**Kick-off: robot vacuum and mop**

We build household appliances that several brands sell under their own names. They now ask for a robot that vacuums and wet-wipes hard floors in one pass. Plan for 100,000 a year, on our own tooling and assembly lines. Aim for 70 euros ex works, without the dock.

**Home**
- Turn on the spot between chair legs 390 mm apart, and pass under furniture 110 mm high.
- Weigh no more than 3 kg with bin and tank empty.
- Drive at 0.25 m/s or more and cross bevelled door bars up to 10 mm high.
- Cover rooms up to 8 m long in orderly lanes, also in the dark.
- Notice a touch on furniture at 5 N or less, and stop ahead of stairs.

**Cleaning**
- Vacuum a strip at least 140 mm wide, with 1,800 Pa of suction.
- Leave no more than 30 mm unswept in a room's corner.
- Wipe at least 240 mm wide, evenly wetted.
- Hold 200 ml of dust and 120 ml of water.

**Power**
- 14.4 V battery, 45 W rated; 50 minutes at full power; recharged within 7 hours.
- It uses our present dock: 20 V, 0.6 A, two spring pads 50 mm apart and 38 mm above the floor, with a 38 kHz infrared beacon between them.

**Owner and safety**
- Bin, tank, mop cloth and hair-wound brush come out without tools.
- IEC 60335-1 and 60335-2-2 apply. No finger may reach the fan with the bin out.

**Design reasoning**

### What the home asks of it

With water and some dust the robot weighs about 2.9 kg, or 28 N. Three cases size the drive:

- **Door bar.** One wheel lifts half the weight over 10 mm. With a 36 mm wheel radius the lever is √(36² − 26²) = 25 mm, so it needs 14 N × 25 mm = 0.35 N m.
- **Speed.** 0.25 m/s on that wheel is 66 rpm.
- **Grip.** A wheel must stay pressed down when the body rides on the bar.

The 45 W cap matters as much: every added motor takes power from the fan.

### Layouts weighed

| Choice | Taken | Alternative | Why it loses |
|---|---|---|---|
| Outline | Round, 331 mm | Square front | To turn within 390 mm it may be 276 mm wide. That gives 67,900 mm² of floor plan against 86,000, a fifth less for battery, bin and tank |
| Finding its way | Laser scanner in a turret | Gyroscope and wheel counts | One degree of error over 8 m is 140 mm, nearly a whole swath |
| Mop | Flat passive pad | Two turning pads | Two more motors break the 45 W and add cost |
| Corner sweeping | One side brush | Two | The motors' ratings already total 44.6 W; a second brush adds 1.5 W |
| Wheels | Sprung arms | Fixed axles | A wheel hangs free when the belly meets a bar |

A camera would save the turret's 17.5 mm of height, but fails in the dark. The height limit allows the turret: 98 mm in all.

Battery and main board lie ahead, the brush in the middle, bin and fan behind it, and tank and mop at the rear. A full tank adds 0.17 N m behind the wheels. A 116 g steel weight in the nose gives back 0.12 N m.

### Wheels that follow the floor

Each wheel hangs on a 62.5 mm trailing arm that is also its gearcase. The motor lies on the pivot line, so it hardly swings. The wheel drops 24 mm.

The tension spring has a rate of 0.49 N/mm and is stretched 39 mm in the riding position. It pulls 19 N at a 25.7 mm lever, which puts 19 × 25.7 / 62.2 = 7.9 N on the wheel. Both springs together give 16 N, less than the robot's weight.

Four spur stages give 62.3:1. The 5,200 rpm motor turns the wheel at 83 rpm, or 0.31 m/s. Its 4.7 mN m become 0.22 N m at 75% efficiency, and the peak is 0.7 N m, twice what the bar needs. At that peak the last gear sees 0.7 / 0.0152 = 46 N, about 34 MPa at the tooth root (4.8 mm face, form factor 0.35). Acetal yields at about 65 MPa and the moist PA6 of its pinion at about 45, so both stand that as a short peak; wear life needs a test.

A 688 ball bearing carries the wheel, whose load acts 7.7 mm beside the bearing's middle. A plain bore in the cover keeps the shaft from tilting, with 14 × 7.7 / 14.1 = 8 N.

### Getting dirt off the floor

The mouth is 158 mm wide. One roller carries bristles and three soft TPE blades, which end 0.5 mm short of the bristles. Its 10 W motor drives it through 7.35:1, at 1,290 rpm.

The brush head floats on two arms. Five degrees below its upper stop the bristles press 0.4 mm into a flat floor, and the scraper lip behind them stands 0.2 mm clear. A soft silicone bellows joins the head to the bin.

The side brush reaches 43 mm past the rim. Its 0.04 N m gives 0.5 N at the tips.

The bin's inlet and outlet faces lean 5°, so their foam is squeezed only at the end of the way down. The fan's soft inlet duct has vanes with 7.6 mm gaps, too narrow for a 12 mm test finger. Behind them a stiff grille with 4 mm gaps, moulded into the blower's housing, stops a child's finger too.

### Wetting the pad evenly

A pump feeds one nozzle. Grooves in the mop plate, roofed by a film, halve the flow three times into eight drip holes 30 mm apart. All eight paths are equally long.

### Touch and stairs

The bumper covers the front half and slides back 4 mm. Two springs of 12 coils hold it out, and optical switches trip after 0.9 mm, at 2 × 0.12 N/mm × 7.9 mm = 1.9 N. Slots with 45° flanks turn a push from the side into a rearward move. Three floor sensors sit 146 mm from the centre, ahead and at 65.5° to each side.

### Materials and processes

At 100,000 a year, moulds pay for nearly every shape. Walls are mostly 1.8 to 2.6 mm with 0.6° draft; edges where mould halves shut on each other lean 3°.

| Pieces | Material | Process |
|---|---|---|
| Chassis, round the battery | PC-ABS V0 | Injection moulding |
| Top, lid, bumper, wheel housings, brush head, mop plate | ABS | Injection moulding |
| Bin, tank and their lids | Clear ABS | Injection moulding; tank welded |
| Gearcases and covers | PA6-GF30 | Injection moulding |
| Gears | Acetal and PA6 in turn | Injection moulding |
| Tyres, roller blades, scraper lip | TPE | Moulded on to their carriers |
| Suction duct, keypad, tank plug | Silicone | Pressed |
| Roller core | ABS tube | Sawn and drilled |
| Gaskets, exhaust collar, film, panes, cloth | Foam, PET, PC, microfibre | Die cutting |
| Charging contacts | Brass C260, nickel plated | Stamping |
| Caster stem | Steel C10C, zinc plated | Cold heading |
| Trim weight | Steel S235, zinc plated | Sawn bar |

The roller drive reuses the wheel drive's third gear, and one sensor holder serves in six places.

**Bought, among others:** motors, blower, scanner, pump, battery pack, bearings, pins, screws, filter, tank valve and bristles.

### Leads and tubes

Twenty plugs stand on the main board, all but the battery's along its edges. Leads to the arms and the brush head have slack. Those to scanner and keys are coiled, so the top can stand beside the chassis. The battery's lead follows the pack out of its hatch. Two silicone tubes, 3 mm bore, serve the pump.

### Assembly and service

1. Fit sensors, contacts, caster and trim weight to the chassis.
2. Lay in both wheel modules and the brush head from above. The two wheel housings then cap their pivots and anchor the springs.
3. Add side brush drive, fan, pump, bumper and main board.
4. Set in bin and tank, and close the top with seven screws from below.
5. Fit battery, roller, guard, side brush and mop.

The owner lifts bin and tank out under one lid, peels off the cloth, and frees the roller by two latches. One screw opens the battery hatch.

### Check against the brief

- **Turning:** met, 350 mm over the body, since the axle line lies 9.7 mm behind the centre. Only the side brush reaches further: its arms to about 356 mm, and its bristles beyond that, but they bend.
- **Height:** met, 98 mm.
- **Mass:** met by estimate, 2.7 kg.
- **Speed:** met, 0.31 m/s.
- **Door bars:** torque suffices. The belly stands just 10 mm up, and caster, brush guard and mop hang lower, so each must ride up the bevel. The push that this takes is to be worked out, and the crossing tested.
- **Lanes in the dark:** to be tested.
- **Touch:** met head-on at 1.9 N. From the side, friction on the flanks can nearly double that, to 3.8 N; to be tested. Springs of 8 coils would need 2.8 N, doubled more than 5 N, though they absorb 0.013 J instead of 0.009 J. Missed in the rear half, which has no bumper and feels nothing: a sprung rear bumper with its own switches is to be worked out, unless the brands accept backing as under Stairs instead. Missed at the turret too: see Weak spots.
- **Stairs:** to be tested going forwards. Nothing watches the floor behind, so the firmware must let the robot back only over ground that it has just covered nose first. At the dock it therefore drives up nose first, backs off, turns round and only then backs on.
- **Vacuumed width:** met, 158 mm.
- **Suction:** the blower is rated at 2,200 Pa, but gives 2,020 Pa at the 22 W set below. The fan grille takes about 60 Pa of that at most: if 40% of the 22 W reaches the air, 4.9 l/s pass its 475 mm² at 10 m/s. Filter, ducts and leakage together may take another 160 Pa; to be tested.
- **Corner:** to be tested, since turning bristles trail and reach less. Straight ones leave about 27 mm with the bumper touching both walls. With 5 mm of air at each wall it would be 33 mm, so the robot must go right up to them.
- **Wiping:** width met, 274 mm; evenness to be tested. The drip holes feed 8 × 30 = 240 mm evenly; 28 mm apart, they would feed just 224 mm.
- **Volumes:** met, about 250 ml of dust and 140 ml of water.
- **45 W:** to be tested. The motors' ratings leave only 0.4 W for the boards. That is too little for mapping and Wi-Fi, so the firmware holds the fan to 22 W: 3.4 W for the boards, and 2,200 × (22/25)^(2/3) = 2,020 Pa. The roller motor's 10 mN m at 9,500 rpm are 10 W at the shaft alone, so at that load it draws more and breaks the 45 W. What it draws on a hard floor must be measured too, and the roller slowed until that is 10 W.
- **Run time:** 43.2 Wh / 45 W = 58 minutes with a new pack; to be tested.
- **Recharging:** 3.0 Ah / 0.6 A = 5 hours plus the final taper; to be tested.
- **Dock:** contacts met, 50 mm apart and from 31 to 46 mm high. Steering by the beacon, with two receivers between them, is to be tested.
- **No tools:** met for bin, tank, cloth and roller; the side brush has one screw.
- **Safety standards:** to be tested, also with a finger pushed against the fan duct's soft vanes. These give way, and a small child's finger can pass 7.6 mm, so the stiff grille in the blower's inlet has to stop it, with gaps of 4 mm.
- **70 euros:** not costed; parts, tooling and assembly time must be, before release. The passive mop, single side brush, brushed drive motors and shared pieces serve it.

**Weak spots.** At full speed the robot carries 0.14 J, and the bumper's springs absorb 0.009 J, so the front sensor must slow it below 0.08 m/s first; to be tested. The turret cap has no switch; only a stalled wheel reveals that it is caught. By then the wheels push with more than 2 × 0.22 / 0.036 = 12 N, which misses the 5 N: a sprung cap with a switch is to be worked out before release.

**Open point.** The release waits for the brands' answer on the rear half, which feels no touch. The model that follows has no rear bumper and no switch in the turret cap.

design.py (build123d, millimetres) builds the pieces and their assembly, and ends with product, the parts list, where each made piece names the folder of its shop programs. Part 1 of 4:

FILE: design.py
"""Round robot vacuum and mop. Sizes are in the robot's own frame: x forward, y to its left, z up from the floor that it drives on."""

import functools
import math

from build123d import *


# ---- Mouldings and screws
SKIN, WALL, THIN, RIB, DRAFT = 2.6, 2, 1.8, 1.6, 0.6
BIG, SMALL = 2.9, 2.2  # thread-forming screws
PILOT = {BIG: 2.3, SMALL: 1.75}
CLEAR = {BIG: 3.2, SMALL: 2.4}
BOSS = {BIG: 6, SMALL: 4.8}
PRESS = 0.08  # steel in plastics, on the diameter
LEAD_IN = 0.4
COVE = 1  # radius of inside corners, about half a wall
SHUT_OFF = 3  # edges along which a mould's halves shut on each other lean by so many degrees
FOAM, SQUEEZED = 3, 2  # gaskets, free and fitted

# ---- Body
BODY_R, BELLY, BELLY_R = 164, 10, 127
CHINE_R, CHINE_Z, SIDE_Z = 160, 22.5, 26.5  # the belly rises to a bevel under the side wall
SEAM, TOP, ROOF, TOP_ROUND, HEIGHT = 46, 80.5, 2.5, 4.5, 98
NOTCH = 144  # x + |y| of the slanted steps behind the bumper's ends
STEP_R, LEDGE_Z, NOSE_R = 143.5, 21.6, 150  # the belly steps up to a ledge, under which the bumper strips slide
TOP_NOSE_R, BRIM_R, BRIM_Z = 152, 160, 75  # the brim stays behind the bumper at full stroke
SEAM_KEYS, KEY_H = (100, 107, 114, 162), 3
WELL_D, WELL_TOP = 7.6, 64
WELLS = [(139.5, 34), (139.5, -34), (13, 143), (13, -143), (104, 84.5), (-138, 67.5), (-138, -67.5)]
WELL_HOLE, CUPS, CUP_SLOT = 3.9, WELLS[2:4], 1  # room for the two shells to shrink differently
VENTS, VENT_FROM, VENT_PITCH, VENT_W, VENT_Z = 9, 138.5, 1.7, 1.6, 30  # the slots widen from their sills
CONTACT_Y, CONTACT_W, CONTACT_T, CONTACT_GAP, CONTACT_LEGS = 25, 14, 0.4, 3.4, (15, 10)

# ---- Infrared sensors: three look at the floor, two out of the bumper, one at the dock from between the contacts
CLIFF_R, CLIFF_ANGLES, CLIFF_Z = 146, (0, 65.5, -65.5), 16
EYE_L, EYE_W, EYE_RIM = 29, 7.4, 0.8
PANE, PANE_X = (13.6, 6.8, 0.8), 7.4
EYE_H, EYE_FACE, EYE_PITCH, EYE_BOARD, EYE_SOCKET = 8, 1.6, 17, (32, 9.5, 1), 9.5
LOOKS, LOOK_Z = {0: (163.3, 0), -90: (15, -161.1)}, 58
LOOK_SILL = LOOK_Z - EYE_W / 2 - SKIN
DOCK_X, DOCK_Z = -162.3, SEAM - EYE_W / 2 - EYE_RIM - 0.1

# ---- Bumper
BUMPER_R, BUMPER_WALL, BUMPER_Z, BUMPER_TOP, BUMPER_END, BUMP = 165.5, 3, 23.8, 74.7, -6, 4
STRIP_R, STRIP_Z, STRIP_EDGE = 148.4, 17.5, (163, 21)
STRIP_SCREW_R, STRIP_SCREWS, STRIP_SEAT = 158, (17, 56, 83), 22.2
STRIP_NOTCH_R, STRIP_NOTCHES, SCALLOP_D = 157.5, (39, 44.4, 44.4), 48
GUIDE_Y, GUIDE_W, GUIDE_T, GUIDE_END, GUIDE_POST_X, GUIDE_POST_D = 62, 12, 2.4, 122, 129, 4.4
SWAY, SKID_X, SKID_W, SKID_R, SLIDE_PADS = 1.5, 40, 4, 146, (27, 77)  # sideways float, and what carries the bumper
BUFFERS = (24, 104)
BUMP_SPRING = dict(wire=0.4, outer=6, active_coils=12, free_length=22, fitted_length=15)
BEAM_X, BEAM_Y, BEAM_Z, BEAM_EAR, BEAM_SLOT = 117, 47, 19, 10, 5  # slotted optical switches
FLAG_GAP = 0.9  # from a flag's tip to the middle of its beam

# ---- Gears: (module, pinion, wheel) of each stage, from the motor on
WHEEL_TRAIN = [(0.5, 12, 30), (0.5, 14, 40), (0.6, 14, 45), (0.8, 14, 38)]
ROLLER_TRAIN = [(0.6, 14, 45), (0.8, 14, 32)]
SHIFT, BACKLASH, PRESSURE_ANGLE = 0.3, 0.16, 20  # the first two in modules
LOW, HIGH = (2.8, 6.2), (6.8, 11.6)  # the two layers of wheels, from the motor's face
CASE_H, CASE_WALL, COVER_TOP, PAD_TOP, EAR_D = 12.4, 1.6, 14.2, 15.6, 6
GEAR_PIN, PIN_Z, JOURNAL_D = (2, 14), 0.8, 7


def stations(train):
    """Distance of each shaft from the motor's."""
    return [sum(m * (a + b) / 2 for m, a, b in train[:k]) for k in range(len(train) + 1)]


def ratio(train):
    return math.prod(b / a for _, a, b in train)


def polar(r, angle, centre=(0, 0)):
    return centre[0] + r * math.cos(math.radians(angle)), centre[1] + r * math.sin(math.radians(angle))


def pairs(x, y):
    return [(x, y), (x, -y)]


# ---- Drive wheels and their arms
WHEEL_D, WHEEL_W, HUB_D, BLOCKS, TREAD, GROOVE = 72, 16, 62, 20, 1.4, 1.3
PIVOT_X, PIVOT_Z, ARM_Y, ARM_DROP, ARM_SWING = 52.5, 42, 116, 29, 23.5
ARM_SHAFTS = stations(WHEEL_TRAIN)
ARM_L = ARM_SHAFTS[-1]
ARM_OUTLINE = [(0, 14.5), (ARM_L, 18.5)]
ARM_EARS = [(ARM_L - 14, -19), (ARM_L, 20), (20, 17.3)]
AXLE_X, AXLE_Z = polar(ARM_L, 180 + ARM_DROP, (PIVOT_X, PIVOT_Z))
RIDE_X, RIDE_Z = polar(ARM_L, 180 + ARM_DROP - ARM_SWING, (PIVOT_X, PIVOT_Z))
SLEEVE_D, SLEEVE_L, SLEEVE_DRAFT, SADDLES, HORN_W, HORN_R, HORN_TIP = 28.4, 22, 0.75, (96, 114.7), 4, 31, 3
HORN_NOTCH, ARM_ROOM = 28, 0.6  # the spring's seat, from the pivot; the gap under a dropped arm
PIVOT_PIN, PIVOT_PIN_Z = (3, 10), 9.4
WHEEL_MOTOR = dict(d=24.4, length=30.8, shaft=2, nose=6.4, screw=3, holes=17)  # 370 size
WHEEL_BEARING, WHEEL_BEARING_Z, WHEEL_SQUARE, WHEEL_SHAFT_END = (8, 16, 5), -3.8, 5.6, -11  # 688
AXLE_GATE, GATE_ROOM = 2.1, 0.6  # the axle gear's gate lies in a corner of its square's end
ENCODER_D, ENCODER_Z, ENCODER_SOCKET, ENCODER_T, TERMINALS = 22, -32.8, 14.5, 1.6, 18
OPENING_X, OPENING_Y = (-44.5, -25, 38.7), (97, 117.5, 132.5)
HOOD_X, HOOD_Y, HOOD_Z, HOOD_ROOF, HOOD_NOSE, HUMP_R, HUMP_Y = (-49, 36), (95, 135), 22, 63, 73, 40, 118.5
HOOD_SCREWS = [(-53.5, 107, HOOD_Z), (28, 88, HOOD_Z), (30, 139.5, 32)]
WHEEL_SPRING = dict(wire=0.9, outer=7.5, active_coils=46, free_length=54, fitted_length=82)
SPRING_Y, SPRING_Z = ARM_Y + CASE_H - HORN_TIP / 2, 69
SPRING_X = PIVOT_X - HORN_W / 2 - WHEEL_SPRING["fitted_length"]
POST_NOSE = (-5.4, 1)  # from the spring's hook
SWITCH_AT, SWITCH_HOLES, SWITCH_H, SWITCH_TRAVEL = (PIVOT_X - HORN_W / 2 - 4.2, 113), 6.5, 5.8, 1.8

# ---- Brush head, guard and roller
HEAD_OPENING_X, HEAD_OPENING_Y = (-48.5, 17.5), 94.5
GUARD_X, GUARD_Y, GUARD_Z, MOUTH_X, MOUTH_Y = (-47.5, 15.6), 93.8, 5.9, (-24.4, 9.3), (-76.5, 82)
CREASE_X, GUARD_RISE, LIP_X, LIP_Z = -10, 4.4, (-29.6, -22.3), 5.3  # behind its crease the guard rises by so many degrees
LATCH_Y, LATCH_W, LATCH_X = 78, 19, -51.5
LIP_TOOTH_PITCH = 3
LATCH_Z, HOOK_T, TAB_Y, TAB_W = 24, 1.4, 45, 10
LATCH_BARB = (HOOK_T + 1.05, LATCH_Z + 0.9)
BAR_X, GUARD_PEGS, PEG_D, GUARD_SWING = HEAD_OPENING_X[1] - 2.45, pairs(-40, 60), 3, 20  # the guard swings out about the head's front edge
ROLLER_X, ROLLER_Z, ROLLER_R, CORE_D, CORE_BORE, CORE_Y = -12, 23.6, 19.8, 16, 10, (-74.3, 81.4)
FLANGE_D, FLANGE_T, PLUG_L = 23, 1.6, 9
ROWS, CHEVRON, TWIST, TUFT_PITCH, TUFT_D = 3, 44, 1.5, 5, 2.5  # the apex's angle from straight down; degrees a millimetre
BLADE_R, BLADE_T, BLADE_Y, SLIT_Y, SLIT_R = 19.3, 1.8, (-73, 79), 26, 12
ANCHOR_D, ANCHOR_DEPTH, ANCHOR_PITCH, ANCHORS = 1.6, 1.5, 15, 10
HEAD_Z, TUNNEL_R, TUNNEL_Y, CAP_R, CAP_Y = 12, 22, (-78.8, 85), 11.5, (83.5, 88)
FLOAT_X, FLOAT_Z, FLOAT_Y, FLOAT_PIN, FLOAT = 36, 19, 67, 5.6, 7.5  # lip and bristles meet a flat floor at 5 degrees
SAG = 3  # the head hangs so far below its upper stop where the bellows is slack
ROLLER_SHAFTS, ROLLER_LEAN = stations(ROLLER_TRAIN), 15
BOX_OUTLINE = list(zip(ROLLER_SHAFTS, (14.5, 16.3, 15.5)))
BOX_EARS = [(19, 17.7), (19, -17.7), (-8, -13.8)]  # the first two screws run on into the head
ROLLER_MOTOR = dict(d=27.7, length=38, shaft=2.3, nose=10, screw=2.5, holes=16)  # 385 size
ROLLER_BEARING, ROLLER_BEARING_Z, ROLLER_SQUARE, ROLLER_SHAFT_END = (6, 12, 4), -1.5, 4.2, -6.9  # MR126
CAP_BEARING = (3, 7, 3)  # 683
THROAT_W, THROAT_H, THROAT_Y, THROAT_Z, SPIGOT_X, INLET_Z = 64, 14, -12, 33, -39, 29
FOLDS, FOLD_DEPTH, DUCT_FLANGE = 3, 3.6, 1.2

# ---- Side brush and caster
BRUSH_AT, BRUSH_R, BRUSH_ARM_R, BRUSH_SLOPE, BRUSH_ANGLE = (86, -101.5), 77, 39, 11, -18
BRUSH_HUB_D, BRUSH_Z, BRUSH_ARM_Z, BRISTLE_D = 21, (7, 22), 14.6, 3
DISH_R, DISH_Z, BRUSH_WELL_D, BRUSH_WELL_Z = 41.5, 17.5, 27, 24
GEARMOTOR_EARS, GEARMOTOR_OFFSET, BRUSH_SQUARE = [(18, 8), (-16, 31), (16, 31)], 22, 5.5
CASTER_X, CASTER_WELL_D, CASTER_ANGLE, TRAIL = 116.5, 47, -81, 9.5
CASTER_D, CASTER_W, CARRIER_D, CARRIER_Z, FORK_W = 25, 21, 44.6, (5.5, 27.6), 27
CLAW_W, CLAW_T, CLAW_Y, CLAW_NECK, CLAW_ROOT = 5.2, 2.4, 12.9, 2.6, 19.5
CASTER_WELL_Z, STEM_D, STEM_Z, CASTER_AXLE = 34, 4, (26.2, 46.2), (3, 30)
TRIM, TRIM_AT, TRIM_HOLES = (30, 50, 10), (95, 11), [(-9, -18.5), (9, 18.5)]

# ---- Battery and boards
HATCH_X, HATCH_Y, HATCH_SCREW, HATCH_TABS = (17.8, 109.5), (-61.7, -8.5), (30.3, -13.7), (-51, -35)
PACK, PACK_AT, PACK_ROOM = (70, 37, 37), (63.9, -38.2), (22.2, 99.5, -57.5, -19)  # four 18650 cells
BOARD_AT, BOARD_SIZE, BOARD_Z, BOARD_T = (84, 0), (84, 124), 57, 1.6
BOARD_HOLES = [(x, y) for x in (-30, 6) for y in (-47, 47)]
SOCKETS = {  # on the main board: place and number of pins
    "battery": (-27, -36, 3), "pump": (-36, -24, 2), "roller motor": (-36, -14, 2), "laser": (-36, 3, 5), "fan": (-36, 18, 4), "contacts": (-36, 34, 3),
    "right wheel": (-28, -56, 6), "right drop": (-13, -56, 2), "side brush": (-2, -56, 2), "right cliff": (11, -56, 4), "wall sensor": (26, -56, 4),
    "left wheel": (-28, 56, 6), "left drop": (-13, 56, 2), "dock sensor": (-2, 56, 4), "left cliff": (11, 56, 4), "keys": (26, 56, 4),
    "right bump": (36, -38, 3), "front cliff": (36, -20, 4), "front sensor": (36, 20, 4), "left bump": (36, 38, 3)}
KEYS_X, KEY_Y, KEY_D, KEY_SCREW_Y, KEY_BOARD, KEY_BOARD_Z, KEY_SWITCH_H, SOUND_AT = 72, 10, 13, 24, (22, 58), 71, 2, (104, 38)
TURRET_D, TURRET_POST_R, TURRET_POST_D, TURRET_POSTS = 78, 34.4, 7, (60, 120, -60, -120)
LASER_D, LASER_Z, LASER_EARS = 58, (58, 75, 94), (28, 24, 72)

# ---- Dust bin, fan, tank and mop
BAY_FRONT, BAY_REAR, BAY_Y, BAY_RIGHT, BAY_CORNER, BAY_ROUND, BAY_R = -57, -111.5, 58.5, -92.5, (-97, -73), 7, 154.5
DENT_X, DENT_Y = -147.5, 18  # the bay makes room for the dock sensor and the lid's finger scoop
BIN_Z, FILTER_Y, FILTER_T, OUTLET_X, OUTLET_W, OUTLET_H, OUTLET_Z = (15, 72), 36, 20, -84.25, 34, 15, 60
PLEATS, MEDIUM, VANES = 18, 0.3, 3
BIN_GAP, SEAL_LEAN, INLET_KNEE, OUTLET_KNEE, OUTLET_FOOT = 2.8, 5, 43, 71, 48  # below their knees both seal faces lean in
BIN_Y, LUG_W, LUG_Z, LUG_PROUD, THUMB_W, THUMB_L, FLUTE = -14, 8, 59, 1.1, 20, 10, (26, 5)  # the bin lid's latch
BIN_PIN, BIN_KNUCKLE_R, BIN_KNUCKLE_L, BIN_HINGE_Y, BIN_OPEN, BIN_OUT, THUMB_LIFT = (2, 14), 2.2, 12.5, 50, 230, 160, 4.5
BIN_HINGE = (BAY_FRONT - BIN_GAP + BIN_KNUCKLE_R + 0.2, BIN_Z[1] + SQUEEZED + THIN - BIN_KNUCKLE_R)
TANK_Z, VALVE_AT, VALVE_D, O_RING, FILLER_AT, FILLER_D = (26.5, 73), (-122, -33), 9, (6.5, 1.5), (-132, 30), 16
TANK_GAP, VALVE_FLANGE, DIRECTOR, GRIP_X, GRIP_WELL = 0.9, (14, 1.2), 0.4, -129, (20, 34, 14)
VALVE_L, RING_DEPTH = 5.2, 3.4  # the valve's tip and its O-ring, below its flange
FAN_AT, FAN_D, FAN_Z, FAN_EARS, FAN_MOUTH = (OUTLET_X, 96), 62, (30, 50), [(-32, -29.5), (24, 30)], 28
MOUNT, SPACER, WASHER = (4.5, 8, 2), (3.2, 4.5, 5), (3.2, 7, 0.5)  # bore, outside, height
MOUNT_Z = FAN_Z[0] - (SPACER[2] - THIN) / 2
PUMP_AT, PUMP_D, PUMP_Z, PORTS, BARB_D, FEED_Y, NOZZLE_AT = (-118, -90), 16, (24, 51), 8, 3.4, -64.5, (-96, -104)
PUMP_EAR, PUMP_EAR_Z = (5, -12), PUMP_Z[0] + 6
LID_X, LID_Y, LID_R, LID_Z, LID_OPEN = -48.5, 99, 157, TOP - 3.2, 96
HINGE_Z, HINGE_PIN, HINGE_GRIP, KNUCKLE_L = 76.3, (3, 20), 11, 34
LID_SEAT, TROUGH_Z = LID_Z - 0.2, 2 * HINGE_Z - TOP - 0.4
LID_STOP = LID_X + (TOP - HINGE_Z) * math.tan(math.radians(LID_OPEN / 2))  # the open lid leans on this edge of its recess
GROMMET, CATCHES = (3.6, 7, 5), pairs(-128, 77)  # two pegs of the lid stick in rubber grommets
SCOOP_W, SCOOP_Z = 26, 62
PAD_X, PAD_Y, PAD_R, PAD_Z, HEM = -52, 137, 157, (-1, 4), 5  # the floor squeezes the pile by 1
PLATE_R, PLATE_Z, CLIP_AT, CLIP_W, CLIP_Z, TAPE = 161, 5, (-78, 118), 10, 22, (20, 70)
DRIP_X, DRIP_PITCH, DRIP_D, BRANCH_STEP, CHANNEL, FILM_T = -90, 30, 1.2, 5, (1.5, 1), 0.5
DECK_Z, BARB_TIP = PLATE_Z + THIN, (0.85, CLIP_Z + 0.8)
SPOUT_D, SPOUT_FOAM = 7, 4
SPOUT_Z = DECK_Z + FILM_T + SPOUT_FOAM - (FOAM - SQUEEZED)
TAPES = [(-76, 55), (-76, -55), (-128, 0)]
PLATE_RIB, PLATE_RIBS = (1.2, 16), pairs(-117, 36)
SIDES = (1, -1)


# ---- Sketches and features that many pieces use
def rect(x0, x1, y0, y1, r=0):
    with BuildSketch() as s:
        with Locations(((x0 + x1) / 2, (y0 + y1) / 2)):
            RectangleRounded(abs(x1 - x0), abs(y1 - y0), r) if r else Rectangle(abs(x1 - x0), abs(y1 - y0))
    return s.sketch


def rects(w, h, *centres, r=0):
    with BuildSketch() as s:
        with Locations(*(centres or [(0, 0)])):
            RectangleRounded(w, h, r) if r else Rectangle(w, h)
    return s.sketch


def discs(d, *centres):
    with BuildSketch() as s:
        with Locations(*(centres or [(0, 0)])):
            Circle(d / 2)
    return s.sketch


def outline(*corners):
    """A polygon; a third number rounds that corner."""
    area = sum(a[0] * b[1] - a[1] * b[0] for a, b in zip(corners, corners[1:] + corners[:1]))
    with BuildSketch() as s:
        Polygon(*[c[:2] for c in (corners if area > 0 else corners[::-1])], align=None)
        for c in corners:
            if len(c) > 2:
                fillet(s.vertices().sort_by_distance((*c[:2], 0))[0], c[2])
    return s.sketch


def rounded(sketch, r):
    with BuildSketch() as s:
        add(sketch)
        fillet(s.vertices(), r)
    return s.sketch


def hull(circles, inset=0):
    """Circles (x, radius) along X, joined by their tangents."""
    with BuildSketch() as s:
        for (xa, ra), (xb, rb) in zip(circles, circles[1:]):
            angle = 90 + math.degrees(math.asin((rb - ra) / (xb - xa)))
            add(outline(*[polar(r - inset, side * angle, (x, 0)) for x, r, side in ((xa, ra, 1), (xa, ra, -1), (xb, rb, -1), (xb, rb, 1))]))
        for x, r in circles:
            add(discs(2 * (r - inset), (x, 0)))
    return s.sketch


def around(sketch, angles):
    return [Rot(0, 0, a) * sketch for a in angles]


def both(sketch):
    """A sketch and its twin on the robot's other side."""
    return [sketch, sketch.mirror(Plane.XZ)]


def moved(points, origin):
    return [(origin[0] + x, origin[1] + y) for x, y in points]


def prisms(sketches, z0, z1, draft=DRAFT, plane=Plane.XY):
    """Extrusions from z0 to z1 that narrow toward z1."""
    solids, way = [], math.copysign(1, z1 - z0)
    for face in (f for s in (sketches if isinstance(sketches, list) else [sketches]) for f in s.faces()):
        solid = Solid.extrude(Pos(0, 0, z0) * face, (0, 0, z1 - z0))
        if draft:
            solid = solid.draft([f for f in solid.faces() if abs(f.normal_at().Z) < 0.5], Plane((0, 0, z0), z_dir=(0, 0, way)), draft)
        solids.append(plane.location * solid)
    return solids


def pad(sketches, z0, z1, draft=DRAFT, plane=Plane.XY, mode=Mode.ADD):
    add(prisms(sketches, z0, z1, draft, plane), mode=mode)


def pocket(sketches, z0, z1, draft=DRAFT, plane=Plane.XY):
    pad(sketches, z0, z1, draft, plane, Mode.SUBTRACT)


def holes(d, centres, z0, z1, plane=Plane.XY):
    pocket([discs(d, c) for c in centres], z0, z1, 0, plane)


def bores(d, centres, mouth, end, lead=LEAD_IN):
    """Holes with a chamfer at the mouth."""
    holes(d, centres, mouth, end)
    pocket([discs(d + 2 * lead, c) for c in centres], mouth, mouth + math.copysign(lead + 0.1, end - mouth), 45)


def across(sketch, y0, y1):
    """A side view (x, z) extruded from y0 to y1."""
    return prisms(sketch, -y0, -y1, 0, Plane.XZ)


def fin(centre, angle, root, top, *profile):
    """An upright rib with draft; its profile (out, z) stands at centre and points along angle."""
    return Pos(*centre) * Rot(0, 0, angle) * (across(outline(*profile), -2, 2)[0] & prisms(rects(60, 1.2), top, root, -DRAFT)[0])


def turned(*profile, mode=Mode.ADD):
    """A profile (r, z) revolved about Z."""
    revolve(Plane.XZ * outline(*profile), Axis.Z, mode=mode)


def bosses(screw, centres, root, top):
    pad([discs(BOSS[screw], c) for c in centres], top, root, -DRAFT)


def pilots(screw, centres, mouth, end):
    """Tapered holes for thread-forming screws."""
    pocket([discs(PILOT[screw] + 0.12, c) for c in centres], mouth, end, 0.7)


def inside_corners(builder, z=None):
    """The sharp inside edges of the piece so far; with z, those that lie at that height."""
    beside = {}
    for face in builder.faces():
        for edge in face.edges():
            if z is None or all(abs((edge @ u).Z - z) < 0.01 for u in (0, 0.5, 1)):
                beside.setdefault(edge, []).append((face.normal_at(edge @ 0.5), edge % 0.5))
    return [edge for edge, ((normal, along), *other) in beside.items() if other and normal.cross(along).dot(other[0][0]) > 0.5]


def rounded_end(sketch, z0, z1, r=COVE):
    """An extrusion whose rim at z1 is rounded."""
    solid = prisms(sketch, z0, z1)[0]
    return solid.fillet(r, solid.faces().sort_by(Axis.Z)[-1 if z1 > z0 else 0].edges())


def mirrored(part):
    with BuildPart() as p:
        add(part.mirror(Plane.XZ))
    return p.part


FRONT_VIEW = Plane.YZ  # sketches (y, z), extruded along x


# ---- Chassis
def bumper_zone(r, inset=0):
    """All that lies outside radius r and ahead of the two slanted steps."""
    c = NOTCH - inset * math.sqrt(2)
    return outline((c - 175, 175), (c - 120, 120), (c - 120, -120), (c - 175, -175), (200, -175), (200, 175)) - Rot(0, 0, 180) * discs(2 * (r - inset))


def belly(inset, top):
    """The chassis's outer form, inset by so much."""
    lean = math.tan(math.radians(DRAFT))
    with BuildPart() as p:
        turned((0, BELLY + inset), (BELLY_R - inset / 5, BELLY + inset), (CHINE_R - inset * 0.55, CHINE_Z + inset * 0.85),
               (BODY_R - inset - (SEAM - SIDE_Z) * lean, SIDE_Z + inset * 0.4), (BODY_R - inset + (top - SEAM) * lean, top), (0, top))
        pocket(bumper_zone(NOSE_R + (top + 1 - SEAM) * lean, inset), top + 1, 0, -DRAFT)
        pocket(bumper_zone(STEP_R, inset), LEDGE_Z + min(inset, WALL), 0, -DRAFT)
    return p.part


def cliff_rects(w, length):
    return around(rects(w, length, (CLIFF_R, 0), r=1.2), CLIFF_ANGLES)


def hatch_outline(grow=0):
    (x0, x1), (y0, y1) = HATCH_X, HATCH_Y
    return outline((x0 - grow, y0 - grow), (x1 + grow, y0 - grow, 6 + grow), (x1 + grow, y1 + grow), (x0 - grow, y1 + grow))


def bin_outline(grow=0, sharp=False):
    front, rear, right, left = BAY_FRONT + grow, BAY_REAR - grow, BAY_RIGHT - grow, BAY_Y + grow
    corners = outline((front, left), (rear, left), (rear, BAY_CORNER[1] - grow / 3), (BAY_CORNER[0] - grow / 2, right), (front, right))
    return corners if sharp else rounded(corners, BAY_ROUND + grow)


def bin_gap(z):
    """From the bay's wall to the bin's, which narrows downward."""
    return BIN_GAP + (BIN_Z[1] - z) * math.tan(math.radians(DRAFT))


def seal_gap(z, knee):
    """The same for a seal face of the bin, which leans in below its knee and so wedges on to its seat."""
    return bin_gap(knee) + (knee - z) * math.tan(math.radians(SEAL_LEAN))


def tank_gap(z):
    return TANK_GAP + (TANK_Z[1] - z) * math.tan(math.radians(DRAFT))


def tank_outline(grow=0, front=None):
    front, x, y = front or BAY_REAR + grow, DENT_X - grow, DENT_Y - 0.4 * grow
    dent = outline((x, y), (x - 15, y + 15), (x - 15, -y - 15), (x, -y))
    return rounded((rect(-BODY_R, front, -BAY_Y - grow, BAY_Y + grow) & discs(2 * (BAY_R + grow))) - dent, 5 + grow)


def tank_guide(centre, angle, wall, top):
    """A ramped rib that centres the tank before its valve meets the socket. wall: how far behind the bay's outline its wall stands."""
    root, knee = TANK_Z[0] - 12, top - 4
    return fin(centre, angle, root, top, (-wall - 1, root), (tank_gap(root) - 0.2, root), (tank_gap(knee) - 0.2, knee), (-wall - 0.1, top), (-wall - 1, top))


def bay_outline(grow=0):
    """Bin and tank together; outside the wall, the corner between them is rounded."""
    with BuildSketch() as s:
        add([bin_outline(grow), tank_outline(grow, BAY_REAR + 15)])
        if grow >= WALL:
            fillet(s.vertices().sort_by_distance((BAY_REAR - grow, -BAY_Y - grow, 0))[0], 1.5 * COVE)
    return s.sketch


def dents(grow=0):
    """What is sunk into the belly: the side brush's dish, the caster's well, the battery's bay and the screw wells."""
    x0, x1, y0, y1 = PACK_ROOM
    r = BRUSH_WELL_D / 2 + grow
    with BuildPart() as dish:
        turned((0, BELLY - 1), (DISH_R + 1.4 + 1.7 * grow, BELLY - 1), (DISH_R - 8.5 + grow / 3, DISH_Z - 1.5 + grow, 22 + grow), (r, DISH_Z + grow, COVE) if grow else (r, DISH_Z),
               (r - 0.2, BRUSH_WELL_Z + grow, COVE + grow / 2), (0, BRUSH_WELL_Z + grow))
    return [Pos(*BRUSH_AT) * dish.part,
            rounded_end(discs(CASTER_WELL_D + 2 * grow, (CASTER_X, 0)), BELLY - 1, CASTER_WELL_Z + grow, COVE + grow / 2),
            *prisms(hatch_outline(0.3 + grow), BELLY - 1, BELLY + SKIN + grow),
            *prisms(Pos(*HATCH_SCREW) * hull([(-2.4, 4.2 + grow), (0, 4.2 + grow)]), BELLY - 1, BELLY + SKIN + 1.6 + grow),
            rounded_end(rect(x0 - grow, x1 + grow, y0 - grow, y1 + grow, 1.6 + grow), BELLY - 1, BELLY + SKIN + PACK[2] + 0.2 + grow, COVE + grow),
            *prisms(discs(WELL_D + 1.4 * grow, *WELLS), BELLY - 1, WELL_TOP - WALL + grow)]


def contact_place(side):
    return Rot(0, 0, 180 + side * math.degrees(math.asin(CONTACT_Y / BODY_R))) * Pos(BODY_R - SKIN / 2 - 0.15, 0, SEAM - CONTACT_T)


def contact_notches():
    return prisms([Rot(0, 0, contact_place(side).orientation.Z) * rects(8, CONTACT_W + 0.3, (BODY_R, 0)) for side in SIDES], SEAM - CONTACT_T - 0.1, SEAM + 1, -SHUT_OFF)


@functools.cache
def chassis_form():
    """The belly, with the pods of the cliff sensors and the side brush."""
    with BuildPart() as p:
        add(belly(0, SEAM))
        pad(cliff_rects(EYE_W + 6.2, EYE_L + 6.6), SEAM, CLIFF_Z)
        pad(discs(BRUSH_WELL_D + 5.6, BRUSH_AT), LEDGE_Z + 1, DISH_Z - 1)
    return p.part


def wall_notches():
    """Notches in the nose for the bumper's arms and skids, and in the rear wall for the dock sensor and the exhaust: (outlines, sill, the wall's radius)"""
    arms = rects(20, GUIDE_W + 2 * SWAY + 0.6, *pairs(GUIDE_POST_X + 10, GUIDE_Y)) - discs(2 * (NOSE_R - SKIN - 0.6 - COVE))
    vents = around(rects(6, VENT_W, (BODY_R - 0.5, 0)), [side * (VENT_FROM + k * VENT_PITCH) for k in range(VENTS) for side in SIDES])
    dock_y = EYE_L / 2 + 0.1 + EYE_RIM
    return [([arms, rects(SKID_W + BUMP + 0.8, 10 + 2 * COVE, *pairs(SKID_X - BUMP / 2, SKID_R))], BUMPER_Z - 0.15, NOSE_R),
            (rect(-BODY_R - 1, DOCK_X, -dock_y, dock_y), DOCK_Z - EYE_W / 2 - EYE_RIM - 0.1, BODY_R), (vents, VENT_Z, BODY_R)]


def chassis_tub():
    """The shell and the bay's wall, with their inside corners rounded."""
    with BuildPart() as p:
        add(chassis_form())
        add(belly(SKIN, SEAM + 1), mode=Mode.SUBTRACT)
        fillet([e for e in inside_corners(p) if abs((e % 0.5).Z) > 0.9 and abs(e.center().Y) > NOSE_R + SKIN], COVE)
        fillet([e for e in inside_corners(p) if e.geom_type == GeomType.CIRCLE and e.length > 30], COVE)
        add(prisms(bay_outline(WALL) - bay_outline(0.2), SEAM, BELLY, -DRAFT)[0] & belly(WALL / 2, TOP).solid())
        fillet([e for e in inside_corners(p) if e.center().X < BAY_FRONT + 2 * WALL and e.center().Z < SIDE_Z], COVE)
    return p.part


def footed(solids, z=BELLY + SKIN, r=COVE, floor=None):
    """Walls on a floor of the chassis, with their roots rounded into it."""
    with BuildPart() as p:
        add(floor or prisms(discs(2 * BODY_R), BELLY, z, 0))
        add(solids)
        fillet(inside_corners(p, z), r)
    return p.part


def make_chassis():
    floor, root = BELLY + SKIN, BELLY + 0.5
    (ox0, ox1, ox2), (oy0, oy1, oy2) = OPENING_X, OPENING_Y
    board_posts, gear_posts, fan_posts = moved(BOARD_HOLES, BOARD_AT), moved(GEARMOTOR_EARS, BRUSH_AT), moved(FAN_EARS, FAN_AT)
    beam_posts, socket_post, pump_post = pairs(BEAM_X, BEAM_Y - BEAM_EAR), [(VALVE_AT[0], VALVE_AT[1] + 11)], moved([PUMP_EAR], PUMP_AT)
    spring_seat, guide_z = GUIDE_END - BUMP_SPRING["fitted_length"], BUMPER_Z + GUIDE_T / 2
    gear_z, socket_z, trim_z = BRUSH_WELL_Z + WALL, TANK_Z[0] - 8.5, CASTER_WELL_Z + WALL
    trim_posts, dock_y = moved(TRIM_HOLES, TRIM_AT), EYE_L / 2 + 0.1
    dish, caster_well, hatch_seat, screw_seat, battery_bay, *wells = dents(WALL)
    hold = bin_gap(SEAM - 2) - 0.2
    with BuildPart() as p:
        # All that stands on the floor
        add([dish, footed([caster_well]), footed([battery_bay], floor + WALL, floor=hatch_seat), screw_seat, *wells])
        pad(cliff_rects(EYE_W + 5.2, EYE_L + 5.6), CLIFF_Z + EYE_H, root, -DRAFT)
        pad(rects(52, RIB, *pairs(OUTLET_X, 30)), BIN_Z[0], root, -DRAFT)
        # A partition and four ribs hold the bin against its gaskets
        add(footed(prisms(rect(BAY_REAR + hold - WALL, BAY_REAR + hold, -BAY_Y - 1, BAY_Y + 0.7), SEAM - 2, root, -DRAFT)))
        pad([rect(BAY_REAR - 1, BAY_REAR + hold, -BAY_Y - 2.6, -BAY_Y - 0.8), rect(BAY_FRONT - hold, BAY_FRONT + 1, -71, -71 + RIB), rect(BAY_FRONT - hold, BAY_FRONT + 1, 45, 45 + RIB),
             rect(OUTLET_X, OUTLET_X + RIB, BAY_Y - seal_gap(OUTLET_FOOT, OUTLET_KNEE) + 0.2, BAY_Y + 1), rect(OUTLET_X, OUTLET_X + RIB, BAY_RIGHT - 1, BAY_RIGHT + hold)], SEAM - 2, root, -DRAFT)
        pad(rects(32, RIB, *pairs(-132.5, 14)), TANK_Z[0], root, -DRAFT)
        add([guide for side in SIDES for guide in (tank_guide((GRIP_X, side * BAY_Y), -90 * side, 0.2, SEAM - 0.5), tank_guide(polar(BAY_R, 165 * side), -15 * side, 0.2, SEAM - 0.5),
                                                   tank_guide((BAY_REAR, side * 46), 180, hold - WALL, SEAM - 2.5))])
        # The dock sensor slides down between two cheeks
        pad([rect(-BODY_R, DOCK_X + WALL, -dock_y - 1, dock_y + 1), *both(rect(-BODY_R, DOCK_X + EYE_H - 0.2, dock_y, dock_y + WALL))], SEAM, root, -DRAFT)
        pad(both(rect(*HOOD_X, HEAD_OPENING_Y + 0.3, HOOD_Y[1]) - rect(HOOD_X[0] + THIN, HOOD_X[1] + 1, oy0 - 0.3, HOOD_Y[1] - THIN)), HOOD_Z, root, -DRAFT)
        pad([rects(26, THIN, (PIVOT_X, side * y)) for y in SADDLES for side in SIDES], PIVOT_Z - 5, root, -DRAFT)
        pad(rects(11, 3, *pairs(FLOAT_X, FLOAT_Y + 3.5)), HOOD_Z, root, -DRAFT)
        pad(both(rect(spring_seat - THIN, spring_seat + 5, GUIDE_Y - 5, GUIDE_Y + 5) - rect(spring_seat, spring_seat + 10, GUIDE_Y - 3.4, GUIDE_Y + 3.4)), guide_z + 4, root, -DRAFT)
        pad(rects(9, RIB, *pairs(spring_seat + 4, GUIDE_Y)), guide_z - 3.1, root, -DRAFT)
        pad(discs(GUIDE_POST_D + 1.4, *pairs(GUIDE_POST_X, GUIDE_Y)), LEDGE_Z + WALL, root, -DRAFT)
        pad(discs(GUIDE_POST_D, *pairs(GUIDE_POST_X, GUIDE_Y)), guide_z + 4, LEDGE_Z + 1, -DRAFT)
        pad(rects(CLIP_W + 4, WALL, *pairs(CLIP_AT[0], CLIP_AT[1] + WALL / 2)), CLIP_Z, root, -DRAFT)
        pad(discs(PUMP_D + 3.6, PUMP_AT) + discs(BOSS[SMALL] + 2, *pump_post) - discs(PUMP_D - 3, PUMP_AT), PUMP_EAR_Z, root, -DRAFT)
        pad(discs(STEM_D + 4, (CASTER_X, 0)), STEM_Z[1] - 0.2, CASTER_WELL_Z + 1, -DRAFT)
        for x, y, z in HOOD_SCREWS:
            bosses(BIG, pairs(x, y), root, z)
        bosses(SMALL, board_posts, root, BOARD_Z)
        pad([s for x, y in board_posts if y > 0 for s in (rects(14, 1.2, (x, y)), rects(1.2, 14, (x, y)))], SEAM - 12, root, -DRAFT)
        bosses(BIG, gear_posts, root, gear_z)
        bosses(BIG, trim_posts, root, trim_z)
        pad(discs(MOUNT[1] - 0.6, *fan_posts), MOUNT_Z, root, -DRAFT)
        bosses(BIG, [HATCH_SCREW], root, floor + 12)
        bosses(SMALL, beam_posts, root, BEAM_Z)
        bosses(SMALL, socket_post, root, socket_z)
        pad(rects(RIB, 14, *pairs(BEAM_X, BEAM_Y - 2)), BEAM_Z, root, -DRAFT)
        pad(rects(1.4, 3.6, *[c for side in SIDES for c in pairs(BEAM_X + side * 3.85, BEAM_Y - 5)]), BEAM_Z + WALL, root, -DRAFT)
        # Floor ribs, a dust wall ahead of the brush head, and gussets on the side wall; the rear ones key into the top shell
        ribs = [rect(PACK_ROOM[0] - 1, x, y - 0.6, y + 0.6) for x, y in ((110, 29.5), (spring_seat - 1, 60))] + [rect(x - 0.6, x + 0.6, PACK_ROOM[3] + 0.5, 60) for x in (42, 72)]
        add(footed(prisms(ribs, SEAM - 11, root, -DRAFT) + prisms(rect(PACK_ROOM[0] - 1.5, PACK_ROOM[0], PACK_ROOM[3] + 0.5, 62), SEAM - 9, root, -DRAFT), r=COVE / 2))
        add([fin(polar(BODY_R - SKIN, side * a), side * a, root, SEAM + KEY_H, (-6, root), (SKIN, root), (SKIN, SEAM), (-0.15, SEAM), (-0.2, SEAM + 1), (-1.2, SEAM + KEY_H), (-3.4, SEAM + KEY_H), (-3.8, SEAM - 1), (-5.6, SEAM - 3))
             for a in SEAM_KEYS for side in SIDES])
        pad(discs(WELL_D + 1.6, *CUPS), WELL_TOP, WELL_TOP + WALL)
        pad(around(rect(STEP_R - 3, NOSE_R, -0.6, 0.6), (34, -34, 44)), SEAM - 1, root, -DRAFT)
        pad(around(rect(STEP_R, NOSE_R, -4.4, 4.4), [math.degrees(math.atan2(y, x)) for x, y in WELLS[:2]]), SEAM - 1, root, -DRAFT)
        add(belly(WALL / 2, TOP), mode=Mode.INTERSECT)
        add(chassis_tub())
        add(dents(), mode=Mode.SUBTRACT)
        # Openings for the wheels, the brush head and its latches
        pocket(both(outline((ox0, oy0, 1.5), (ox2, oy0, 1.5), (ox2, oy2, 1.5), (ox1, oy2, 1.5), (ox1, oy1), (ox0, oy1, 1.5))), HOOD_Z + 1, BELLY - 1)
        pocket(rect(*HEAD_OPENING_X, -HEAD_OPENING_Y, HEAD_OPENING_Y, 1.5) + rects(10, LATCH_W + 3, *pairs(HEAD_OPENING_X[0], LATCH_Y), r=1.5) + rects(6, 116, (HEAD_OPENING_X[0], 0), r=2.5), floor + 3, BELLY - 1)
        # The floor's edge and the cliff sensor's pod are bevelled under each arm, so that it drops on to its own stop
        for side in SIDES:
            arm = prisms(hull(ARM_OUTLINE, -ARM_ROOM), 0, PAD_TOP + 1, 0, arm_plane(side))[0]
            add(arm & prisms(rect(ox2 - 2, PIVOT_X + 2, side * oy1, side * (ARM_Y + PAD_TOP)), BELLY, PIVOT_Z, -SHUT_OFF)[0], mode=Mode.SUBTRACT)
        # Seats of the cliff windows
        pocket(cliff_rects(EYE_BOARD[1] + 0.6, EYE_BOARD[0] + 0.6), CLIFF_Z + EYE_H, SEAM + 1, -DRAFT)
        pocket(cliff_rects(EYE_W + 0.2, EYE_L + 0.2), CLIFF_Z, CLIFF_Z + EYE_H + 1)
        pocket(cliff_rects(EYE_W + 2 * EYE_RIM + 0.3, EYE_L + 2 * EYE_RIM + 0.3), CLIFF_Z, BELLY, -DRAFT)
        # Seats of the wheel arms, the brush head and the pump
        add([s for side in SIDES for y in SADDLES for s in across(discs(saddle_d(y), (PIVOT_X, PIVOT_Z)), side * (y - 2), side * (y + 2))], mode=Mode.SUBTRACT)
        add([s for side in SIDES for s in across(cradle(FLOAT_PIN + 0.3, FLOAT_X, FLOAT_Z, 1), side * (FLOAT_Y + 1), side * (FLOAT_Y + 6))], mode=Mode.SUBTRACT)
        holes(PUMP_D + 0.2, [PUMP_AT], PUMP_Z[0], SEAM)
        # Notches for the bumper's arms and skids, the duct, the dock sensor, the water feed and the contacts; exhaust slots
        for notches, sill, _ in wall_notches():
            pocket(notches, sill, SEAM + 1, -SHUT_OFF)
        pocket(rects(6, THROAT_W + 5, (BAY_FRONT + 1, THROAT_Y)), INLET_Z - THROAT_H / 2 - 2.5, SEAM + 1, -DRAFT)
        pocket(rect(-BODY_R - 1, DOCK_X + WALL + 1, -dock_y, dock_y), DOCK_Z - EYE_W / 2 - 0.1, SEAM + 1, -DRAFT)
        pocket(rects(7.5, 6, (VALVE_AT[0], -BAY_Y - 1)), socket_z, SEAM + 1, -DRAFT)
        add(contact_notches(), mode=Mode.SUBTRACT)
        # Slots for the mop's clips, the hatch's tabs and the battery's lead
        pocket(rects(CLIP_W + 0.6, 3, *pairs(CLIP_AT[0], CLIP_AT[1] - 1.4)), CLIP_Z + 1, BELLY - 1)
        pocket(rect(HATCH_X[0] - 2, HATCH_X[0] + 1, HATCH_Y[0] - 0.3, HATCH_Y[1] + 0.3), BELLY - 1, floor)
        pocket(rects(9, TAB_W + 1, *[(HATCH_X[1] - 1.5, y) for y in HATCH_TABS]), floor, floor + 3, 0)
        pocket(rects(7, 14, (PACK_ROOM[0] + 4.5, PACK_AT[1]), r=2), BOARD_Z, SEAM, 0)
        # Water nozzle over the mop, and two drains under the tank
        pad(discs(BARB_D, NOZZLE_AT), 25, BELLY + 1, -0.8)
        pad(discs(SPOUT_D, NOZZLE_AT), SPOUT_Z, BELLY + 7.5, -DRAFT)
        pocket(discs(3, (VALVE_AT[0] + 7, VALVE_AT[1] + 10), (VALVE_AT[0] + 7, 0)), BELLY - 1, floor + 1, -DRAFT)
        pocket(discs(2, NOZZLE_AT), BELLY - 2, 26, 0.8)
        # Bores and screw holes
        holes(STEM_D + 0.2, [(CASTER_X, 0)], CASTER_WELL_Z - 1, STEM_Z[1])
        holes(9, [BRUSH_AT], BRUSH_WELL_Z - 1, gear_z + 1)
        holes(WELL_HOLE, WELLS, WELL_TOP - 3, WELL_TOP + 1)
        # Two of the top shell's bosses sit in cups that are slotted across the robot; with the keys at the seam they locate it
        cup = lambda grow: [Pos(*c) * Rot(0, 0, 90) * hull([(side * CUP_SLOT / 2, BOSS[BIG] / 2 + 0.2 + grow) for side in (-1, 1)]) for c in CUPS]
        pocket(cup(0), WELL_TOP + WALL, WELL_TOP, 0)
        pocket(cup(LEAD_IN), WELL_TOP + WALL, WELL_TOP + WALL - LEAD_IN - 0.1, 45)
        pilots(BIG, trim_posts, trim_z, trim_z - 10)
        for x, y, z in HOOD_SCREWS:
            pilots(BIG, pairs(x, y), z, z - 9)
        pilots(SMALL, board_posts, BOARD_Z, BOARD_Z - 5.8)
        pilots(BIG, gear_posts, gear_z, gear_z - 8.2)
        pilots(BIG, fan_posts, MOUNT_Z, MOUNT_Z - 9)
        pilots(BIG, [HATCH_SCREW], floor + 1, floor + 13)
        holes(PILOT[SMALL], beam_posts, BEAM_Z - 6, BEAM_Z)
        holes(PILOT[SMALL], socket_post, socket_z - 5.5, socket_z)
        holes(PILOT[SMALL], pump_post, PUMP_EAR_Z - 5.5, PUMP_EAR_Z)
    return p.part


def saddle_d(y):
    """The seats follow the taper of the arm's sleeve."""
    return SLEEVE_D + 0.2 - 2 * (ARM_Y - y) * math.tan(math.radians(SLEEVE_DRAFT))


def cradle(d, x, z, way):
    """Side view of a half-round seat that opens up (1) or down (-1)."""
    flare = 30 * math.tan(math.radians(1))
    return discs(d, (x, z)) + outline((x - d / 2, z), (x + d / 2, z), (x + d / 2 + flare, z + way * 30), (x - d / 2 - flare, z + way * 30))


def make_battery_hatch():
    with BuildPart() as p:
        pad(hatch_outline() - discs(CASTER_WELL_D + 0.2, (CASTER_X, 0)), BELLY + SKIN, BELLY)
        # Two tabs slide over the chassis's floor
        add([s for y in HATCH_TABS for s in across(outline((HATCH_X[1] - 3, BELLY + 1), (HATCH_X[1] - 1, BELLY + 1), (HATCH_X[1], BELLY + SKIN), (HATCH_X[1], BELLY + SKIN + 0.1), (HATCH_X[1] + 1.7, BELLY + SKIN + 0.1),
                                                           (HATCH_X[1] + 1.7, BELLY + SKIN + 1), (HATCH_X[1] + 1, BELLY + SKIN + 1.6), (HATCH_X[1] - 3, BELLY + SKIN + 1.6)), y - TAB_W / 2, y + TAB_W / 2)])
        pad(discs(8, HATCH_SCREW), BELLY + SKIN, BELLY + SKIN + 1.6)
        holes(6.2, [HATCH_SCREW], BELLY, BELLY + 2.3)
        holes(CLEAR[BIG], [HATCH_SCREW], BELLY, BELLY + 5)
    return p.part


def make_eye_holder():
    """Black cup with two tunnels; the wall between them comes right through to the face, and keeps the emitter's light from the receiver.
    One screw clamps its seat between its rim and the board."""
    with BuildPart() as p:
        pad(rects(EYE_L, EYE_W, r=1.2), 0, EYE_H)
        pad(rects(EYE_L + 2 * EYE_RIM, EYE_W + 2 * EYE_RIM, r=1.4), 0, -EYE_FACE)
        pocket(rects(11, EYE_W - 2.1, (0.6 - EYE_PITCH / 2, 0), (EYE_PITCH / 2 - 0.6, 0), r=0.6), EYE_H, -EYE_FACE)
        pocket(rects(PANE[0] + 0.1, PANE[1] + 0.1, (-PANE_X, 0), (PANE_X, 0), r=0.8), -EYE_FACE, PANE[2] - EYE_FACE, 0)
        holes(PILOT[SMALL], [(0, 0)], 1.2, EYE_H)
    return p.part


def make_eye_window():
    """An infrared-clear pane over each tunnel."""
    with BuildPart() as p:
        pad(rects(*PANE[:2], r=0.8), 0, PANE[2], 0)
    return p.part


def make_trim_weight():
    """Balances the full tank and bin, so that the caster stays down when the robot starts without its mop"""
    with BuildPart() as p:
        pad(rects(*TRIM[:2]), 0, TRIM[2], 0)
        holes(CLEAR[BIG], TRIM_HOLES, 0, TRIM[2])
    return p.part


def make_contact():
    """Charging contact, hung over the rear wall"""
    inner, outer = CONTACT_GAP / 2, CONTACT_GAP / 2 + CONTACT_T
    out_z, in_z = (CONTACT_T - leg for leg in CONTACT_LEGS)
    with BuildPart() as p:
        add(across(outline((outer, out_z), (outer, CONTACT_T, 2 * CONTACT_T), (-outer, CONTACT_T, 2 * CONTACT_T), (-outer, in_z), (-inner, in_z), (-inner, 0, CONTACT_T), (inner, 0, CONTACT_T), (inner, out_z)), -CONTACT_W / 2, CONTACT_W / 2))
        holes(2, [(0, in_z + 3)], -outer - 1, 0, FRONT_VIEW)  # takes the lead, and pilots the strip
    return p.part


# ---- Top shell, lid, keys and turret
def lid_outline(grow=0, front=LID_X):
    return rounded(rect(-BODY_R, front + 10, -LID_Y - grow, LID_Y + grow) & discs(2 * (LID_R + grow)), 8 + grow) & rect(-BODY_R, front, -BODY_R, BODY_R)


def laser_ears():
    return [(sx * LASER_EARS[0], sy * LASER_EARS[1]) for sx in SIDES for sy in SIDES]


def turret_posts():
    return [polar(TURRET_POST_R, a) for a in TURRET_POSTS]


def brim_flank():
    """Profile (r, z) from below the seam up to the brim's lower edge."""
    r = BRIM_R + (TOP - BRIM_Z) * math.tan(math.radians(DRAFT))
    return [(r + (BRIM_Z - SEAM + 2) * math.tan(math.radians(SHUT_OFF)), SEAM - 2), (r, BRIM_Z)]


def hinge_grooves(grow=0):
    """They pass the bin's hinges down the bay's wall."""
    return [rect(BAY_FRONT - 1, BIN_HINGE[0] + BIN_KNUCKLE_R + 0.6 + grow, y - side * (BIN_KNUCKLE_L + 0.7 + grow), y + side * (BIN_PIN[1] / 2 + 2.2 + grow)) for side, y in zip(SIDES, bin_hinges())]


def hinge_blocks():
    """The ends of the lid's hinge trough."""
    return prisms(both(rect(LID_X - 5.3, LID_X + 5.3, LID_Y - 1, LID_Y + 5.8)), TOP, TROUGH_Z + 0.5, SHUT_OFF)


def gutter(grow, top, rear=None):
    """The trough in which the lid's knuckles turn; grown by a wall, its rear runs into the bay's."""
    solid = prisms(rect(rear or LID_X - TOP + HINGE_Z - 0.4 - grow, LID_STOP - 0.1 + grow, -LID_Y - 0.3 - grow, LID_Y + 0.3 + grow), top, TROUGH_Z - grow)[0]
    corners = solid.edges().filter_by(Axis.Y).group_by(Axis.Z)[0].sort_by(Axis.X)
    return solid.fillet(COVE + grow, corners[-1:] if grow else corners)

def duct_notch():
    """The fan duct's way through the bay's upper wall."""
    top = OUTLET_Z + OUTLET_H / 2 + 2.3
    inner = BAY_Y + 0.3 - (LID_SEAT - top) * math.tan(math.radians(DRAFT))
    return prisms(rect(OUTLET_X - OUTLET_W / 2 - 2.2, OUTLET_X + OUTLET_W / 2 + 2.2, inner, BAY_Y + 4), top, SEAM - 1, -SHUT_OFF)


def make_top_shell():
    under, lean = TOP - ROOF, (TOP - SEAM) * math.tan(math.radians(DRAFT))
    seat, edge = LID_SEAT, LID_STOP
    room = rounded_end(rounded(discs(2 * (BODY_R - SKIN)) - bumper_zone(TOP_NOSE_R, SKIN), TOP_ROUND - ROOF), SEAM - 1, under, 1.5 * COVE)
    with BuildPart() as ahead:
        pad(bumper_zone(BRIM_R - 10, 0.3), SEAM - 1, TOP + 1, -DRAFT)
        turned((0, SEAM - 2), *brim_flank(), (BRIM_R, TOP, 3), (0, TOP), mode=Mode.SUBTRACT)
    with BuildPart() as recess:
        pad(lid_outline(0.4 + WALL, edge + WALL), under + 1, seat - WALL)
        pad(bay_outline(WALL + 0.3), seat - 1, SEAM)
        fillet(inside_corners(recess, seat - WALL), COVE)
        add(gutter(WALL, seat - 1, rear=BAY_FRONT + 1.5))
    with BuildPart() as p:
        turned((0, SEAM), (BODY_R, SEAM), (BODY_R - lean, TOP, TOP_ROUND), (0, TOP))
        add(ahead.part, mode=Mode.SUBTRACT)
        # The front skirt and its brim stand back, to leave the bumper its travel
        pocket(bumper_zone(TOP_NOSE_R) & discs(2 * (BRIM_R - 2.4)), SEAM - 1, under)
        pocket(bumper_zone(BRIM_R - 5, -0.1), SEAM - 1, BRIM_Z)
        add(room, mode=Mode.SUBTRACT)
        fillet([e for e in inside_corners(p, under) if e.geom_type == GeomType.CIRCLE and e.radius < TOP_NOSE_R + 1], COVE)
        # Lid recess with its hinge trough, and the bay's upper wall
        add(recess.part)
        fillet([e for e in inside_corners(p, under) if e.geom_type == GeomType.LINE and e.length > 2 * LID_Y], COVE)
        add(hinge_blocks())
        pad(hinge_grooves(RIB), seat - 1, SEAM)
        pad(rect(-BODY_R, DENT_X - 1, -SCOOP_W / 2 - WALL, SCOOP_W / 2 + WALL) & discs(2 * BODY_R - SKIN), under + 0.1, SCOOP_Z - WALL)
        pad(discs(GROMMET[1] + 3.2, *CATCHES), seat - 1, seat - GROMMET[2] - 1.5)
        pad([rect(38, 138, y - 0.7, y + 0.7) for y in (-48, 48)] + [rect(x - 0.7, x + 0.7, -half, half) for x, half in ((97, 72), (128, 50))], under, under - 3)
        bosses(BIG, WELLS, under + 0.5, WELL_TOP)
        bosses(SMALL, laser_ears(), under + 1, LASER_EARS[2])
        bosses(SMALL, pairs(KEYS_X, KEY_SCREW_Y), under + 1, KEY_BOARD_Z + BOARD_T)
        pocket(lid_outline(0.4, edge), TOP, seat)
        add(gutter(0, seat), mode=Mode.SUBTRACT)
        pocket(bay_outline(0.3), seat, SEAM - 1)
        # A finger gets under the lid's edge in this scoop; two grooves pass the bin's hinges
        add(rounded_end(rect(-BODY_R - 8, DENT_X - WALL - 0.4, -SCOOP_W / 2, SCOOP_W / 2, 4), TOP, SCOOP_Z), mode=Mode.SUBTRACT)
        pocket(hinge_grooves(), seat, SEAM - 1)
        # A pointed tongue finds its way between the duct's flanges, and backs them
        tongue, tip = rect(BAY_FRONT + 0.05, BAY_FRONT + WALL - 0.1, THROAT_Y - THROAT_W / 2 - 2.2, THROAT_Y + THROAT_W / 2 + 2.2), INLET_Z + THROAT_H / 2 + 2.5
        add(prisms(tongue, SEAM + 0.5, tip)[0] & across(outline((BAY_FRONT + 0.7, tip), (BAY_FRONT + 1.3, tip), (BAY_FRONT + 4.3, tip + 10), (BAY_FRONT - 2.3, tip + 10)), -BAY_Y, BAY_Y)[0])
        holes(GROMMET[1] - 0.2, CATCHES, seat - GROMMET[2], seat)
        # Each hinge pin lies in a slot of the trough's end, and on under the top
        add([block & across(cradle(HINGE_PIN[0] + 0.2, LID_X, HINGE_Z, 1), -BODY_R, BODY_R)[0] for block in hinge_blocks()], mode=Mode.SUBTRACT)
        add(duct_notch(), mode=Mode.SUBTRACT)
        pocket([rects(8, EYE_L + 7 + 2 * SWAY, (TOP_NOSE_R - 1, 0)), outline((-7, -149), (5, -147.5), (18, -147), (37, -142), (37, -156), (-7, -156))], LOOK_Z + 9, SEAM - 1, -DRAFT)
        holes(LASER_D + 3, [(0, 0)], under - 1, TOP)
        holes(KEY_D + 0.6, pairs(KEYS_X, KEY_Y), under - 1, TOP)
        holes(CLEAR[BIG], turret_posts(), under - 1, TOP)
        holes(2, [SOUND_AT, *[polar(4, 60 * k, SOUND_AT) for k in range(6)]], under - 1, TOP)
        pilots(BIG, WELLS, WELL_TOP, seat - WALL)
        holes(PILOT[SMALL], laser_ears() + pairs(KEYS_X, KEY_SCREW_Y), WELL_TOP, under + 0.4)
    return p.part


def make_lid():
    under = LID_Z
    with BuildPart() as p:
        pad(lid_outline(), under, TOP)
        add([s for side in SIDES for s in across(discs(2 * (TOP - HINGE_Z), (LID_X, HINGE_Z)), side * (LID_Y - KNUCKLE_L), side * (LID_Y - 0.1))])
        pocket(both(rect(LID_X - 2.3, LID_X + 2.3, LID_Y - KNUCKLE_L + RIB, LID_Y - HINGE_GRIP - RIB)), HINGE_Z - 5, under + 0.4)
        pad(discs(GROMMET[0] + 0.15, *CATCHES), under, under - GROMMET[2] + 1)
        pad(discs(GROMMET[0] + 0.06, *CATCHES), under - GROMMET[2] + 1, under - GROMMET[2] + 0.4, 30)
        # Ribs hold the bin and the tank down
        pad([rect(BAY_REAR + 6, BAY_FRONT - 6, y - 0.7, y + 0.7) for y in (-62, 40)], under, BIN_Z[1] + SQUEEZED + THIN)
        pad([rect(-142, BAY_REAR - 6, y - 0.7, y + 0.7) for y in (VALVE_AT[1], 10)], under, TANK_Z[1] + THIN)
        add([s for side in SIDES for s in across(discs(HINGE_PIN[0] - PRESS, (LID_X, HINGE_Z)), side * (LID_Y - HINGE_GRIP), side * LID_Y)], mode=Mode.SUBTRACT)
    return p.part


def make_turret_cap():
    r, skirt = TURRET_D / 2, HEIGHT - 6
    with BuildPart() as p:
        turned((0, HEIGHT), (r - 0.1, HEIGHT, 2.5), (r, skirt), (r - WALL, skirt), (r - WALL - 0.1, HEIGHT - WALL, 0.6), (0, HEIGHT - WALL))
        pad(discs(TURRET_POST_D, *turret_posts()), TOP, HEIGHT - WALL + 0.3, -DRAFT)
        pilots(BIG, turret_posts(), TOP, HEIGHT - WALL - 1)
    return p.part


def make_keypad():
    """Power and home keys on one silicone mat; its rim stands on the key board."""
    under, board = TOP - ROOF, KEY_BOARD_Z + BOARD_T
    with BuildPart() as p:
        pad(rects(KEY_BOARD[0] - 1, 2 * KEY_SCREW_Y - 6, r=4), under, board, 1)
        pocket(rects(KEY_BOARD[0] - 4, 2 * KEY_SCREW_Y - 9, r=2.5), board, under - 0.8, 1)
        pad(discs(KEY_D, *pairs(0, KEY_Y)), under, TOP + 0.6, 1)
        fillet(p.faces().filter_by(Plane.XY).group_by(Axis.Z)[-1].edges(), 0.8)
        pad(discs(4, *pairs(0, KEY_Y)), under, board + KEY_SWITCH_H + 0.25, 1)
    return p.part


# ---- Bumper
def look_plane(angle):
    """Face of a sensor in the bumper, z pointing in."""
    return Plane((*LOOKS[angle], LOOK_Z), x_dir=(*polar(1, angle + 90), 0), z_dir=(*polar(-1, angle), 0))


def strip_screws(side):
    return [polar(STRIP_SCREW_R, side * a) for a in STRIP_SCREWS]


def socket_plan(angle):
    return Pos(*LOOKS[angle]) * Rot(0, 0, angle) * rect(-EYE_H, 4, -EYE_L / 2 - SKIN, EYE_L / 2 + SKIN)


def under_socket(angle):
    """The room below a sensor's socket, as far as the middle of the bumper's wall."""
    return prisms(socket_plan(angle), LOOK_SILL, BUMPER_Z, -SHUT_OFF)[0] & prisms(discs(2 * BUMPER_R - BUMPER_WALL), 0, TOP, 0)[0]
